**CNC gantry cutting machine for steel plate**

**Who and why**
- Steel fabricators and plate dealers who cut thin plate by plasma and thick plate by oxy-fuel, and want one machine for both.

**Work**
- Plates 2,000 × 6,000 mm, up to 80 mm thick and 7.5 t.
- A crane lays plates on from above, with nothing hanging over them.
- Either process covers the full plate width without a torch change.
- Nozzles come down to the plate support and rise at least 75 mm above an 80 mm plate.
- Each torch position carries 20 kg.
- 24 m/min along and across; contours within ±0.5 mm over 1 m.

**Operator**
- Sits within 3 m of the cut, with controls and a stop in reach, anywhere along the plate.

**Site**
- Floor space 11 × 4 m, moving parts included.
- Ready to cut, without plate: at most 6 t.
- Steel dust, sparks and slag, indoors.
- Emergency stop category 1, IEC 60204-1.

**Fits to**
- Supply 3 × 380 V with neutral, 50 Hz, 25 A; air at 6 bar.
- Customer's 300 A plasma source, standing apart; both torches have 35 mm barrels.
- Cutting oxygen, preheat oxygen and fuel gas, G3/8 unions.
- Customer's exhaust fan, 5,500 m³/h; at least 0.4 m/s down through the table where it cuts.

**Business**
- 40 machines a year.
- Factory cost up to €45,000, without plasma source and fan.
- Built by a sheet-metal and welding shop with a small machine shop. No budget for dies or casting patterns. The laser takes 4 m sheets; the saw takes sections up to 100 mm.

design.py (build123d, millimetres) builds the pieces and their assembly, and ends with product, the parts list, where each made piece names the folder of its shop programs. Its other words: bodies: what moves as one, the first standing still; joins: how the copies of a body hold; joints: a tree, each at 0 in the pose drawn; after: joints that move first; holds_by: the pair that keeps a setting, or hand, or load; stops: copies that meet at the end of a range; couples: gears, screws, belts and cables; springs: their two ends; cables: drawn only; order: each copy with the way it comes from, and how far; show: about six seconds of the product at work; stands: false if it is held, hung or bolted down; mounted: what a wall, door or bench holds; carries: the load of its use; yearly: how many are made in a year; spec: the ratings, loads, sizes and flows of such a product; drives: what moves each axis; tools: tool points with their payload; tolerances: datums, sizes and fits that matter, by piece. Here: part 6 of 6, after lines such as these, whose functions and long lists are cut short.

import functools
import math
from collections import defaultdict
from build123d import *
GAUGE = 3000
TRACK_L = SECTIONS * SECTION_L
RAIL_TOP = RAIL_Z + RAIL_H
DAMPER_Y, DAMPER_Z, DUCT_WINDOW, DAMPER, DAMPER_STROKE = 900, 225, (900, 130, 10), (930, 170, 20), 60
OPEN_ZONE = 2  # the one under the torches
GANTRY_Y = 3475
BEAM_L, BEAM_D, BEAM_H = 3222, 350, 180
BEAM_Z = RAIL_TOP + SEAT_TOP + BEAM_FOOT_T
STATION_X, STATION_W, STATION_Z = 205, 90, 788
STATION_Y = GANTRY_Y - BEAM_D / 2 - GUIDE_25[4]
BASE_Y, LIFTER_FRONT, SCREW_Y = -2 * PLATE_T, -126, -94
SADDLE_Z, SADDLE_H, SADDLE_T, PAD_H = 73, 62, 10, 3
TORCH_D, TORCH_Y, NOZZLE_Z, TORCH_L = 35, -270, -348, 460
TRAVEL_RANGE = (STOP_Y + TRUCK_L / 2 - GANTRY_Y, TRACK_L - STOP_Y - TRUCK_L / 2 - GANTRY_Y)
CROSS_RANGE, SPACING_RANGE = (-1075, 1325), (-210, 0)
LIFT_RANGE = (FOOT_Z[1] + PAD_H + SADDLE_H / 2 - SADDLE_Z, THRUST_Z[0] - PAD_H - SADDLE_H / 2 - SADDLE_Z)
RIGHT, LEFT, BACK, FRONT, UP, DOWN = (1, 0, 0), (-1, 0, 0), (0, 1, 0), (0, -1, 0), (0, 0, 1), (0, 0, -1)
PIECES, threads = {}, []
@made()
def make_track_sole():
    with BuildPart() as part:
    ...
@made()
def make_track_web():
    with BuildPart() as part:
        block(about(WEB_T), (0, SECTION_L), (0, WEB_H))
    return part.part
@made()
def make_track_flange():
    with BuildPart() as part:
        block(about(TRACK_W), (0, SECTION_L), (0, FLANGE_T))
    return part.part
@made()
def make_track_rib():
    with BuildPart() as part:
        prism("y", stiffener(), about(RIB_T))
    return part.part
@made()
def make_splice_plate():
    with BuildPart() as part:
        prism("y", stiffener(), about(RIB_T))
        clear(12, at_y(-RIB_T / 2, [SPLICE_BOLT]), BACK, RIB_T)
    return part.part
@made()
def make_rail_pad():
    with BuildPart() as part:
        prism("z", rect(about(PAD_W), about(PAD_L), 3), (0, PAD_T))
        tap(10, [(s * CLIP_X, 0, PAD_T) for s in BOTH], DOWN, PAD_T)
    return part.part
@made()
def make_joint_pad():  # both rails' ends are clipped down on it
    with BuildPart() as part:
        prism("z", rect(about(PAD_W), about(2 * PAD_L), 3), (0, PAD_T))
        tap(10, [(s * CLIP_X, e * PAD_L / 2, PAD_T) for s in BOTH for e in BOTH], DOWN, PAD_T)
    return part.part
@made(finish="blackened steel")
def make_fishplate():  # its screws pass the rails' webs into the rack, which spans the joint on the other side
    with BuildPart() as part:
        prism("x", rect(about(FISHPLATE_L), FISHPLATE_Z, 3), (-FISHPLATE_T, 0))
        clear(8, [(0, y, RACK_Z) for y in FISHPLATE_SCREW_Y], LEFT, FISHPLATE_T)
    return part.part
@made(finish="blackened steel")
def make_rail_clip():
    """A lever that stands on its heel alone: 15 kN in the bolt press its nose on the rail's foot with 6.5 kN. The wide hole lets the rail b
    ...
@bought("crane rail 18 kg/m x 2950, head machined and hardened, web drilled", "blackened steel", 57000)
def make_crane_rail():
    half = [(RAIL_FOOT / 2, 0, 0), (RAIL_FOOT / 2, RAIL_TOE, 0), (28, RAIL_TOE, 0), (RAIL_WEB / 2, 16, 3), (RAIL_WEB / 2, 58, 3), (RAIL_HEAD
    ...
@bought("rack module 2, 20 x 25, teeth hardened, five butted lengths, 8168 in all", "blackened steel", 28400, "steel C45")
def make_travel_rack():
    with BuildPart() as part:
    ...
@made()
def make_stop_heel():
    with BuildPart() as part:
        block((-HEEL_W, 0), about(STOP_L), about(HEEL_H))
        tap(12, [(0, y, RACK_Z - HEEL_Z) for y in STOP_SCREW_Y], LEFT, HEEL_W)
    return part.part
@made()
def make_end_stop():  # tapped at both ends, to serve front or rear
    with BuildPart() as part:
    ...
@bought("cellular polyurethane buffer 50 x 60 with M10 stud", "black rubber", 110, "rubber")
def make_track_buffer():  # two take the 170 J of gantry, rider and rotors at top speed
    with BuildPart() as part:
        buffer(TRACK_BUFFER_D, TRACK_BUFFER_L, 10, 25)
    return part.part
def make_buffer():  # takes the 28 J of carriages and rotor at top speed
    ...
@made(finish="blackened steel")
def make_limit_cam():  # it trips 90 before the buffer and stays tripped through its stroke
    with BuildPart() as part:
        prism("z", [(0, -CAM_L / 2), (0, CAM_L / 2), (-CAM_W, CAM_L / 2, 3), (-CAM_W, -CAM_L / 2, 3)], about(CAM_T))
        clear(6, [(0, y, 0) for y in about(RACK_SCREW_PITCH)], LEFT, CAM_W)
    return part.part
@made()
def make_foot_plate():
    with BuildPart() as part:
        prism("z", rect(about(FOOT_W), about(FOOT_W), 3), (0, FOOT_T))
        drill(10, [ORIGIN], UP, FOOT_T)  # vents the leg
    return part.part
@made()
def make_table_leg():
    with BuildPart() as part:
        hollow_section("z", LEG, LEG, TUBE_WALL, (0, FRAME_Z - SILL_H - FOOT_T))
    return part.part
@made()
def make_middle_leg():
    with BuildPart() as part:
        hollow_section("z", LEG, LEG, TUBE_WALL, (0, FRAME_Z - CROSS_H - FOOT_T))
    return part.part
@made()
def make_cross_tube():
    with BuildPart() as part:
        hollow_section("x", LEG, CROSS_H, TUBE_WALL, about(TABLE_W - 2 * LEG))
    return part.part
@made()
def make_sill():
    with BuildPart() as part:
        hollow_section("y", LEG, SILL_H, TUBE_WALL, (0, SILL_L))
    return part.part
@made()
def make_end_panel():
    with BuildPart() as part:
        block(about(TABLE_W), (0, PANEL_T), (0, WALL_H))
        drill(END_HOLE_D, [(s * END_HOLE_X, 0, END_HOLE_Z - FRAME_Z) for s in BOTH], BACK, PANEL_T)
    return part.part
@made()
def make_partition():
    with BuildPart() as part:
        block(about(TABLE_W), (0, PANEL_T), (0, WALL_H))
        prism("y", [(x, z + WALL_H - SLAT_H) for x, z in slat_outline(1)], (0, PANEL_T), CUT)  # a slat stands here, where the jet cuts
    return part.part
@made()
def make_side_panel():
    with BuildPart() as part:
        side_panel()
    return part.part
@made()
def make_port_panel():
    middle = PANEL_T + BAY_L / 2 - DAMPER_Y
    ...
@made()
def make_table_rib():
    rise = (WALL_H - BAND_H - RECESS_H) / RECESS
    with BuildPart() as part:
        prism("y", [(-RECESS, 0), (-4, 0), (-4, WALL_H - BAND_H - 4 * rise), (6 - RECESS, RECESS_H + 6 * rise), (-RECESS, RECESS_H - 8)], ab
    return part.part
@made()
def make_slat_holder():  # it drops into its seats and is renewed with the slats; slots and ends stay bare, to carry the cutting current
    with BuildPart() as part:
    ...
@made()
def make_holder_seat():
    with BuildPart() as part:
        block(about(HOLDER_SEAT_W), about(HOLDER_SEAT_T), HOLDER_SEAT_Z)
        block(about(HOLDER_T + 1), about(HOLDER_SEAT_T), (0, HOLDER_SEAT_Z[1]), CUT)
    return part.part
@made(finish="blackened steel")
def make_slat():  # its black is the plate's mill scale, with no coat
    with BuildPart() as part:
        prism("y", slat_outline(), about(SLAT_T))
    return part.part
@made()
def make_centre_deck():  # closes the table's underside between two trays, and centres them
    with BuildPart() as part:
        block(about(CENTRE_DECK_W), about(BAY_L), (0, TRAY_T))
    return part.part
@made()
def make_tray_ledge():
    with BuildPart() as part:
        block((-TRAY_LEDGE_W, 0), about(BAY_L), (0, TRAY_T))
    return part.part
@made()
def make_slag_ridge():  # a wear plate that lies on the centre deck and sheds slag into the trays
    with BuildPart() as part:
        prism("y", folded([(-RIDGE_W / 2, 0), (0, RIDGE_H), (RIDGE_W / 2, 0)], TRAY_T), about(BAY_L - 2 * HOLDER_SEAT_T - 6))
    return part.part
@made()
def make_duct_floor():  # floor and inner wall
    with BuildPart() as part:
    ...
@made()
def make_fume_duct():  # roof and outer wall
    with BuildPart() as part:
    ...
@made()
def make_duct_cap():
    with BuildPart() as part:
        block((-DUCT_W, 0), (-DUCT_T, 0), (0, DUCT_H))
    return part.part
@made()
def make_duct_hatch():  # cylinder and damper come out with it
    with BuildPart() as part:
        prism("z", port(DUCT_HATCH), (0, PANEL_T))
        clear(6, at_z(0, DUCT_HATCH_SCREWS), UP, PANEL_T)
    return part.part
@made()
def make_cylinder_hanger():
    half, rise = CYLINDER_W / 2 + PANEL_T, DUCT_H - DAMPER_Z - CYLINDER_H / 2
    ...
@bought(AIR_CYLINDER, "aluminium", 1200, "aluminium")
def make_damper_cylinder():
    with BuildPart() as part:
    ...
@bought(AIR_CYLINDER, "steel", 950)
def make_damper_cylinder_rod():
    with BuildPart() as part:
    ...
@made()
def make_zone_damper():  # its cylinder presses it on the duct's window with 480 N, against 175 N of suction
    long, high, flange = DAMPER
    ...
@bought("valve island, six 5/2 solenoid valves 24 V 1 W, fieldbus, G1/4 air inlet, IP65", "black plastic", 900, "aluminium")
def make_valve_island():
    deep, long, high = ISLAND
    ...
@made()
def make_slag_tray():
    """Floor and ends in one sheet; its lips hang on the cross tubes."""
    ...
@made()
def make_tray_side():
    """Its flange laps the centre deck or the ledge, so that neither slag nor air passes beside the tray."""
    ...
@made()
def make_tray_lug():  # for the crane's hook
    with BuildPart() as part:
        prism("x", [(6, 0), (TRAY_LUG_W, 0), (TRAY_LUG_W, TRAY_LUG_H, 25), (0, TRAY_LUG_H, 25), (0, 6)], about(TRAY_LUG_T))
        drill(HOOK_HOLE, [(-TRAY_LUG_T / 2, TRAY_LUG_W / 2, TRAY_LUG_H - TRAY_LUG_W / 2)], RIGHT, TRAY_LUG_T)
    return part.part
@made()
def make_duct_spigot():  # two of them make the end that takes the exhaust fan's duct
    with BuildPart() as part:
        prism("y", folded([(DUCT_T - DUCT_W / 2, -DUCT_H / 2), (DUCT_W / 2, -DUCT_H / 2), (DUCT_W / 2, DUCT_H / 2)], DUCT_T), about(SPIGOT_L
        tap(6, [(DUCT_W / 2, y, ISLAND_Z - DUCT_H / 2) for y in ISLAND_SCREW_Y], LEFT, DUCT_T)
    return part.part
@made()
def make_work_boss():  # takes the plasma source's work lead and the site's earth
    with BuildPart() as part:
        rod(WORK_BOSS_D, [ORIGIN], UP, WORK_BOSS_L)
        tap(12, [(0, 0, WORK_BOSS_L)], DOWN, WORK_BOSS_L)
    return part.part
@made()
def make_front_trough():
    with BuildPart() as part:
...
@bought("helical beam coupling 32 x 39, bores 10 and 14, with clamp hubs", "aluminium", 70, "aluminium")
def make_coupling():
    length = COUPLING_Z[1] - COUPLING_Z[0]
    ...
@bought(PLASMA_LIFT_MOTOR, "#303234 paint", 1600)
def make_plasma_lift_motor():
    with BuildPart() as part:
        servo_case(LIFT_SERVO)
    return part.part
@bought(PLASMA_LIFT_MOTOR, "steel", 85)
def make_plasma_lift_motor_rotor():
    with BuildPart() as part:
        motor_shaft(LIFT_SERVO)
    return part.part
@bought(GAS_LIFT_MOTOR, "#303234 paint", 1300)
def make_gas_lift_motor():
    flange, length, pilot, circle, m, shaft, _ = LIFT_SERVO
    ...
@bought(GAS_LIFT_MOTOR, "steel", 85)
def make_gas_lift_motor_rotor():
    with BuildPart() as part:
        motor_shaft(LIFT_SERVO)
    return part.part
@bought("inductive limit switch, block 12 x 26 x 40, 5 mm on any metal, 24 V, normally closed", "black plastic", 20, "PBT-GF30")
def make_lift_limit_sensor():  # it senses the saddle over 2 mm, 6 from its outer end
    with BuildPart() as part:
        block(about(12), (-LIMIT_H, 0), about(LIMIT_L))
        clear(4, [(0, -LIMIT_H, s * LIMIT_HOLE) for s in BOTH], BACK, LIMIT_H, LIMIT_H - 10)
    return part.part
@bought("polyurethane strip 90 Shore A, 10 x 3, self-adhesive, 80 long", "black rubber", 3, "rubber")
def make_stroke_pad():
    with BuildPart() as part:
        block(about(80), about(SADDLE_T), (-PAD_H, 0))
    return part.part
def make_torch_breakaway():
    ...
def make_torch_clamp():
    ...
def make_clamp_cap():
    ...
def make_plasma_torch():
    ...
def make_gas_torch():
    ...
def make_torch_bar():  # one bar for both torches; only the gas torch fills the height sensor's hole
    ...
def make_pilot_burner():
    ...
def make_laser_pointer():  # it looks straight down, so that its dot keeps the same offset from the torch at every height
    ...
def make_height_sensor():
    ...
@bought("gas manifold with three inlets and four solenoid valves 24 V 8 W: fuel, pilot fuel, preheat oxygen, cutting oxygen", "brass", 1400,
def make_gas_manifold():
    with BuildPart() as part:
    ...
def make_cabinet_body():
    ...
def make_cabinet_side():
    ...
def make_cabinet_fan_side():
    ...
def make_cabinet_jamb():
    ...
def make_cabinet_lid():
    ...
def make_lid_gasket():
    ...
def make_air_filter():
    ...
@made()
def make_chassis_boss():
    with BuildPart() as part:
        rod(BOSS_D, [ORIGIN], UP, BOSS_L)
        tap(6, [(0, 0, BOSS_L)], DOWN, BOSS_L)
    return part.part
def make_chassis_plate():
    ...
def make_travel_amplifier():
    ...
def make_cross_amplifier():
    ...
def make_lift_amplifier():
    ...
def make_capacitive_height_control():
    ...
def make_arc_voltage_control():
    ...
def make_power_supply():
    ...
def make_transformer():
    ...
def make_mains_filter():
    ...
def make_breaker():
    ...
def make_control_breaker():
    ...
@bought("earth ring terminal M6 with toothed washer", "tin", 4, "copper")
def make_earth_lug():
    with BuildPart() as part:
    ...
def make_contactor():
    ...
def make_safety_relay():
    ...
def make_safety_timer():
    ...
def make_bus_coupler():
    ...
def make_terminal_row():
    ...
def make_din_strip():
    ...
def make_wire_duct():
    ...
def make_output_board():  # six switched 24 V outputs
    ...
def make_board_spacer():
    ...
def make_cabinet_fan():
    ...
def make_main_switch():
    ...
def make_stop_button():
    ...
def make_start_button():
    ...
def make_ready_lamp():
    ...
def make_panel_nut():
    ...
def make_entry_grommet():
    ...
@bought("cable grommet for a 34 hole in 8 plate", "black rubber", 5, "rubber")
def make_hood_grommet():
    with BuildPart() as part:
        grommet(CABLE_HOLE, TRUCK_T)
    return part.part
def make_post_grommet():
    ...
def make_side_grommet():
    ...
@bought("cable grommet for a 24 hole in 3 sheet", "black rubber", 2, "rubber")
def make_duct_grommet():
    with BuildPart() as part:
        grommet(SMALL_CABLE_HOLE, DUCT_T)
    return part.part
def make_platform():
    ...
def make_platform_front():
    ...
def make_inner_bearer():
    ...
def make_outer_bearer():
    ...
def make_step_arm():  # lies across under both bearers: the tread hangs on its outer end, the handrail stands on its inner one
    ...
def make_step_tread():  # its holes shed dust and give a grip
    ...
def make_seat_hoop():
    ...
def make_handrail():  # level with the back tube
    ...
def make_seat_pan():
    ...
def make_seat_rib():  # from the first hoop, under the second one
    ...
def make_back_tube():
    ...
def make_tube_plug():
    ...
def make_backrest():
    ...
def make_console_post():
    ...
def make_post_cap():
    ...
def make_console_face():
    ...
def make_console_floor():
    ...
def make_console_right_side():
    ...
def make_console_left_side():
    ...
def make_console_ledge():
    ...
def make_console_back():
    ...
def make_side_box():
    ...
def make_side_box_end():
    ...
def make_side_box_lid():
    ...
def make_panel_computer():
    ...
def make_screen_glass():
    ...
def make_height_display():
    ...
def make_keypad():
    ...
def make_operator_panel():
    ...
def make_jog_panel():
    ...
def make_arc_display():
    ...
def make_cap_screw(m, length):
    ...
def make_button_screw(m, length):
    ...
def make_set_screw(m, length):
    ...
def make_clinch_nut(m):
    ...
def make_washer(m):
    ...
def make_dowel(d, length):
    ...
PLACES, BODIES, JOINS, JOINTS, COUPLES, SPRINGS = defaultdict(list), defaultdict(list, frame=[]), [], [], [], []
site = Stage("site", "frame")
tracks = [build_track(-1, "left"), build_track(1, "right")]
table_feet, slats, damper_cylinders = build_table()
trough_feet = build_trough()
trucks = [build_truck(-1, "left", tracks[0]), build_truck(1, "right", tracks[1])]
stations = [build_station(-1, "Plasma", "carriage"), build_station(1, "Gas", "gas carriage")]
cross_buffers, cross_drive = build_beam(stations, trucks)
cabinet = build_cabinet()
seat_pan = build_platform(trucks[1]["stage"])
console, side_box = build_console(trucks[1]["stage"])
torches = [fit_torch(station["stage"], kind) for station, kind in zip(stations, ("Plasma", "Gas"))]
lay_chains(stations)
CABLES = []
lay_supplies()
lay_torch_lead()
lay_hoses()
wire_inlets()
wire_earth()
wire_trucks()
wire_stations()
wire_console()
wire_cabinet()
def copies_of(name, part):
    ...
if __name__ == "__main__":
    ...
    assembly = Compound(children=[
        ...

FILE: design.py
        *copies_of("Beam face", make_beam_face()),  # Beam face
        *copies_of("Diaphragm", make_diaphragm()),  # Diaphragm
        *copies_of("Beam end frame", make_beam_end_frame()),  # Beam end frame
        *copies_of("Beam back", make_beam_back()),  # Beam back
        *copies_of("Beam top", make_beam_top()),  # Beam top
        *copies_of("Rack strip", make_rack_strip()),  # Rack strip
        *copies_of("Guide strip", make_guide_strip()),  # Guide strip
        *copies_of("Beam foot", make_beam_foot()),  # Beam foot
        *copies_of("Cross guide rail", make_cross_guide_rail()),  # Cross guide rail
        *copies_of("Cross rack", make_cross_rack()),  # Cross rack
        *copies_of("Limit flag", make_limit_flag()),  # Limit flag
        *copies_of("Button screw M6x16", make_button_screw(6, 16)),  # Button screw M6x16
        *copies_of("Main switch", make_main_switch()),  # Main switch
        *copies_of("Cross swing plate", make_cross_swing_plate()),  # Cross swing plate
        *copies_of("Cross gearbox", make_cross_gearbox()),  # Cross gearbox
        *copies_of("Cross gearbox input", make_cross_gearbox_input()),  # Cross gearbox input
        *copies_of("Cross gearbox output", make_cross_gearbox_output()),  # Cross gearbox output
        *copies_of("Cross pinion", make_cross_pinion()),  # Cross pinion
        *copies_of("Cross motor", make_cross_motor()),  # Cross motor
        *copies_of("Cross motor rotor", make_cross_motor_rotor()),  # Cross motor rotor
        *copies_of("Cap screw M5x25", make_cap_screw(5, 25)),  # Cap screw M5x25
        *copies_of("Tow bar", make_tow_bar()),  # Tow bar
        *copies_of("Cap screw M8x20", make_cap_screw(8, 20)),  # Cap screw M8x20
        *copies_of("Tow clamp", make_tow_clamp()),  # Tow clamp
        *copies_of("Cross stop", make_cross_stop()),  # Cross stop
        *copies_of("Buffer", make_buffer()),  # Buffer
        *copies_of("Cap screw M12x50", make_cap_screw(12, 50)),  # Cap screw M12x50
        *copies_of("Dowel 10x30", make_dowel(10, 30)),  # Dowel 10x30
        *copies_of("Blanking plug", make_blanking_plug()),  # Blanking plug
        *copies_of("Beam hatch", make_beam_hatch()),  # Beam hatch
        *copies_of("Beam cap", make_beam_cap()),  # Beam cap
        *copies_of("Cabinet body", make_cabinet_body()),  # Cabinet body
        *copies_of("Clinch nut M4", make_clinch_nut(4)),  # Clinch nut M4
        *copies_of("Cabinet fan side", make_cabinet_fan_side()),  # Cabinet fan side
        *copies_of("Cabinet jamb", make_cabinet_jamb()),  # Cabinet jamb
        *copies_of("Cabinet side", make_cabinet_side()),  # Cabinet side
        *copies_of("Entry grommet", make_entry_grommet()),  # Entry grommet
        *copies_of("Chassis plate", make_chassis_plate()),  # Chassis plate
        *copies_of("Din strip", make_din_strip()),  # Din strip
        *copies_of("Button screw M4x6", make_button_screw(4, 6)),  # Button screw M4x6
        *copies_of("Breaker", make_breaker()),  # Breaker
        *copies_of("Contactor", make_contactor()),  # Contactor
        *copies_of("Safety relay", make_safety_relay()),  # Safety relay
        *copies_of("Safety timer", make_safety_timer()),  # Safety timer
        *copies_of("Control breaker", make_control_breaker()),  # Control breaker
        *copies_of("Bus coupler", make_bus_coupler()),  # Bus coupler
        *copies_of("Terminal row", make_terminal_row()),  # Terminal row
        *copies_of("Travel amplifier", make_travel_amplifier()),  # Travel amplifier
        *copies_of("Cross amplifier", make_cross_amplifier()),  # Cross amplifier
        *copies_of("Lift amplifier", make_lift_amplifier()),  # Lift amplifier
        *copies_of("Capacitive height control", make_capacitive_height_control()),  # Capacitive height control
        *copies_of("Arc voltage control", make_arc_voltage_control()),  # Arc voltage control
        *copies_of("Power supply", make_power_supply()),  # Power supply
        *copies_of("Transformer", make_transformer()),  # Transformer
        *copies_of("Mains filter", make_mains_filter()),  # Mains filter
        *copies_of("Wire duct", make_wire_duct()),  # Wire duct
        *copies_of("Board spacer", make_board_spacer()),  # Board spacer
        *copies_of("Output board", make_output_board()),  # Output board
        *copies_of("Cap screw M3x6", make_cap_screw(3, 6)),  # Cap screw M3x6
        *copies_of("Cabinet fan", make_cabinet_fan()),  # Cabinet fan
        *copies_of("Air filter", make_air_filter()),  # Air filter
        *copies_of("Washer M8", make_washer(8)),  # Washer M8
        *copies_of("Cap screw M8x12", make_cap_screw(8, 12)),  # Cap screw M8x12
        *copies_of("Beam grommet", make_beam_grommet()),  # Beam grommet
        *copies_of("Lid gasket", make_lid_gasket()),  # Lid gasket
        *copies_of("Cabinet lid", make_cabinet_lid()),  # Cabinet lid
        *copies_of("Button screw M4x10", make_button_screw(4, 10)),  # Button screw M4x10
        *copies_of("Platform", make_platform()),  # Platform
        *copies_of("Inner bearer", make_inner_bearer()),  # Inner bearer
        *copies_of("Outer bearer", make_outer_bearer()),  # Outer bearer
        *copies_of("Platform front", make_platform_front()),  # Platform front
        *copies_of("Step arm", make_step_arm()),  # Step arm
        *copies_of("Step tread", make_step_tread()),  # Step tread
        *copies_of("Handrail", make_handrail()),  # Handrail
        *copies_of("Console post", make_console_post()),  # Console post
        *copies_of("Post cap", make_post_cap()),  # Post cap
        *copies_of("Seat hoop", make_seat_hoop()),  # Seat hoop
        *copies_of("Seat pan", make_seat_pan()),  # Seat pan
        *copies_of("Seat rib", make_seat_rib()),  # Seat rib
        *copies_of("Backrest", make_backrest()),  # Backrest
        *copies_of("Back tube", make_back_tube()),  # Back tube
        *copies_of("Tube plug", make_tube_plug()),  # Tube plug
        *copies_of("Post grommet", make_post_grommet()),  # Post grommet
        *copies_of("Console face", make_console_face()),  # Console face
        *copies_of("Console floor", make_console_floor()),  # Console floor
        *copies_of("Console right side", make_console_right_side()),  # Console right side
        *copies_of("Console ledge", make_console_ledge()),  # Console ledge
        *copies_of("Console left side", make_console_left_side()),  # Console left side
        *copies_of("Side box", make_side_box()),  # Side box
        *copies_of("Side box end", make_side_box_end()),  # Side box end
        *copies_of("Side grommet", make_side_grommet()),  # Side grommet
        *copies_of("Panel computer", make_panel_computer()),  # Panel computer
        *copies_of("Height display", make_height_display()),  # Height display
        *copies_of("Keypad", make_keypad()),  # Keypad
        *copies_of("Operator panel", make_operator_panel()),  # Operator panel
        *copies_of("Jog panel", make_jog_panel()),  # Jog panel
        *copies_of("Screen glass", make_screen_glass()),  # Screen glass
        *copies_of("Start button", make_start_button()),  # Start button
        *copies_of("Panel nut", make_panel_nut()),  # Panel nut
        *copies_of("Stop button", make_stop_button()),  # Stop button
        *copies_of("Ready lamp", make_ready_lamp()),  # Ready lamp
        *copies_of("Arc display", make_arc_display()),  # Arc display
        *copies_of("Side box lid", make_side_box_lid()),  # Side box lid
        *copies_of("Console back", make_console_back()),  # Console back
        *copies_of("Plasma torch", make_plasma_torch()),  # Plasma torch
        *copies_of("Torch bar", make_torch_bar()),  # Torch bar
        *copies_of("Laser pointer", make_laser_pointer()),  # Laser pointer
        *copies_of("Torch breakaway", make_torch_breakaway()),  # Torch breakaway
        *copies_of("Cap screw M6x30", make_cap_screw(6, 30)),  # Cap screw M6x30
        *copies_of("Torch clamp", make_torch_clamp()),  # Torch clamp
        *copies_of("Clamp cap", make_clamp_cap()),  # Clamp cap
        *copies_of("Gas torch", make_gas_torch()),  # Gas torch

        *copies_of("Pilot burner", make_pilot_burner()),  # Pilot burner
        *copies_of("Height sensor", make_height_sensor()),  # Height sensor
        *copies_of("Set screw M6x20", make_set_screw(6, 20)),  # Set screw M6x20
        *copies_of("Travel chain fixed run", make_travel_chain_fixed_run()),  # Travel chain fixed run
        *copies_of("Travel chain bend", make_travel_chain_bend()),  # Travel chain bend
        *copies_of("Travel chain moving run", make_travel_chain_moving_run()),  # Travel chain moving run
        *copies_of("Left chain fixed run", make_left_chain_fixed_run()),  # Left chain fixed run
        *copies_of("Left chain bend", make_left_chain_bend()),  # Left chain bend
        *copies_of("Left chain moving run", make_left_chain_moving_run()),  # Left chain moving run
        *copies_of("Lift chain fixed run", make_lift_chain_fixed_run()),  # Lift chain fixed run
        *copies_of("Lift chain bend", make_lift_chain_bend()),  # Lift chain bend
        *copies_of("Lift chain moving run", make_lift_chain_moving_run()),  # Lift chain moving run
        *copies_of("Right chain fixed run", make_right_chain_fixed_run()),  # Right chain fixed run
        *copies_of("Right chain bend", make_right_chain_bend()),  # Right chain bend
        *copies_of("Right chain moving run", make_right_chain_moving_run()),  # Right chain moving run
    ])

FRONT_ZONE, REAR_ZONE = ({f"damper {OPEN_ZONE}": lift, f"damper {OPEN_ZONE + 1}": -lift} for lift in (DAMPER_STROKE, 0))
LIFTS = [(kind, station) for kind, station in zip(("plasma", "gas"), stations)]
product = {
    "name": "CNC gantry cutting machine",
    "yearly": 40,
    "pieces": PIECES,
    "bodies": dict(BODIES),
    "joins": JOINS,
    "joints": [
        {"name": "travel", "type": "slide", "on": "frame", "moves": "gantry", "at": [GAUGE / 2, GANTRY_Y, RAIL_TOP], "axis": BACK, "range": TRAVEL_RANGE},
        {"name": "cross", "type": "slide", "on": "gantry", "moves": "carriage", "at": [-STATION_X, STATION_Y, BEAM_Z + BEAM_H / 2], "axis": RIGHT, "range": CROSS_RANGE,
         "after": {"station spacing": SPACING_RANGE[0]}},
        {"name": "station spacing", "type": "slide", "on": "carriage", "moves": "gas carriage", "at": [STATION_X, STATION_Y, BEAM_Z + BEAM_H / 2], "axis": RIGHT,
         "range": SPACING_RANGE, "holds_by": ["Tow clamp-1", "Tow bar-1"]},
        *[{"name": f"{kind} lift", "type": "slide", "on": s["stage"].body, "moves": f"{kind} slide", "at": s["stage"].point((0, SCREW_Y, SADDLE_Z)), "axis": UP, "range": LIFT_RANGE}
          for kind, s in LIFTS],
        *JOINTS],
    "couples": COUPLES,
    "springs": SPRINGS,
    "tolerances": {"together": [["Beam foot", "Beam seat"]]},
    "stops": [
        *[{"joint": "travel", "at": end, "between": [striker, pad]} for end, striker, pad in zip(TRAVEL_RANGE, trucks[1]["strikers"], tracks[1]["buffers"])],
        *[{"joint": "cross", "at": end, "between": [s["plate"], pad]} for end, s, pad in zip(CROSS_RANGE, stations, cross_buffers)],
        *[{"joint": f"{kind} lift", "at": end, "between": [s["lift"]["saddle"], pad]} for kind, s in LIFTS for end, pad in zip(LIFT_RANGE, s["lift"]["pads"])]],
    # Racks: motor torque x 40 x 0.94 on a radius of 32 mm, the peak held to what the gearbox bears; 24 m/min is 4775 rpm.
    # Lifters: motor torque on a lead of 5 mm, at 0.9. Dampers: 6 bar on a bore of 32, pulling and pushing.
    "drives": [
        *[{"joint": "travel", "by": truck["motor"], "rated": 5600, "peak": 11000, "speed": 400} for truck in trucks],
        {"joint": "cross", "by": cross_drive["motor"], "rated": 2800, "peak": 5500, "speed": 400},
        {"joint": "plasma lift", "by": stations[0]["lift"]["motor"], "rated": 1400, "peak": 4200, "speed": 250, "brake": True},
        {"joint": "gas lift", "by": stations[1]["lift"]["motor"], "rated": 1100, "peak": 2200, "speed": 42, "brake": True},
        *[{"joint": f"damper {k + 1}", "by": cylinder, "rated": 360, "peak": 480, "speed": 200} for k, cylinder in enumerate(damper_cylinders)]],
    "tools": [{"on": torch, "at": s["stage"].point((0, TORCH_Y, NOZZLE_Z)), "payload_kg": 20} for torch, s in zip(torches, stations)],
    # Supply rails
    #   3 x 380 V + N + PE, 20 A: inlet connector, 5 x 4 mm2 cable, main switch, breaker, filter, two contactors in series, four amplifiers
    #   (the two small ones between a phase and N).
    #   220 V, 3 A, one phase behind the filter: control breaker C6, terminal row, to the panel computer, the power supply and the transformer.
    #   24 V DC, 10 A, from the power supply: safety relay and timer, bus coupler, arc voltage control, fan, valve island,
    #   and through the safety relay the output board (3 A) and the gas inlet's valves (1 A).
    #   24 V AC, 5 A, from the transformer through the safety relay: capacitive height control.
    #   Earth: the mains cable's PE ends on the earth terminals; every motor cable and the console's carry it on. Cabinet, console and track have a stud and a wire each.
    #   Cutting current, 300 A: inlet connector, torch lead, torch, plate, slats, bare holder slots, table, work boss, the source's own work lead.
    # Gases
    #   Cutting oxygen, preheat oxygen and fuel: gas inlet, long chain, regulators on the right truck, the beam's top, right cross chain, manifold, torch.
    #   They and the torch lead stay in the open air: none enters truck, beam or cabinet.
    # Motors
    #   Travel, 2 x 1.5 kW, 14 A peak: one travel amplifier each; 4 x 1.5 mm2 power cable and encoder cable through beam and pylon.
    #   Cross, 750 W, 12 A peak: cross amplifier; 4 x 1 mm2 power cable and encoder cable through the left cross chain.
    #   Plasma lift, 400 W, 7 A peak: lift amplifier, whose brake output frees the brake; power-and-brake cable and encoder cable through the left cross chain.
    #   Gas lift, 24 V, 5 A peak: capacitive height control; power-and-brake cable and encoder cable through the right cross chain.
    # Inputs
    #   Two travel, two cross and two pairs of lift limit switches: bus coupler. Height sensor ring: capacitive height control.
    #   Arc voltage and ohmic contact: signal cable from the inlet connector, terminal row, arc voltage control.
    # Outputs
    #   Four gas valves (one cable), the pilot burner's igniter and the laser pointer: output board, switched by the bus coupler.
    #   Six damper cylinders: valve island, on the fieldbus through the signal cable and the inlet connector.
    # Stop circuit, category 1 of IEC 60204-1
    #   Both stop buttons and both torch breakaways in series, on two channels, open the safety relay. At once it opens the plasma source's two-channel interlock
    #   and the arc start line (stop cable), shuts the gas inlet's valves, drops the output board and the gas lifter's supply, and orders the amplifiers' quick stop:
    #   2 m/s2 into their braking resistors, 0.2 s and 40 mm from top speed. After 0.5 s the safety timer takes the torque off and drops the contactors;
    #   the lifters' brakes close. If the mains fail, the amplifiers short the windings. The limit switches order the same quick stop.
    "cables": CABLES,
    # Weldments are coated before their bought parts go in, and cables are drawn in before the covers close
    "order": site.steps,
    "show": [{"move": {"plasma lift": 120, "gas lift": 120}, "seconds": 0.6},
             {"move": {"travel": -500, "cross": -450, **FRONT_ZONE}, "seconds": 0.9},
             {"move": {"plasma lift": 0, "gas lift": 0}, "seconds": 0.6},
             {"move": {"cross": 450}, "seconds": 1.1, "steady": True},
             {"move": {"travel": 300, **REAR_ZONE}, "seconds": 1, "steady": True},
             {"move": {"cross": -450}, "seconds": 1.1, "steady": True},
             {"move": {"travel": -500, **FRONT_ZONE}, "seconds": 1, "steady": True},
             {"move": {"travel": 0, "cross": 0, "plasma lift": 120, "gas lift": 120, **REAR_ZONE}, "seconds": 0.8}],
    "carries": [{"on": slats, "newtons": 75000}, {"on": seat_pan, "newtons": 1000}],
    "stands": False,
    # Tracks and low troughs are anchored; the feet of table and high trough only stand on the floor
    "mounted": tracks[0]["soles"] + tracks[1]["soles"] + table_feet + trough_feet,
    "spec": {"grams": 4700000, "size": [3470, TRACK_L, 1550], "volts": 380, "watts": 5000, "hot": {"Pilot burner-1": 200}},
}
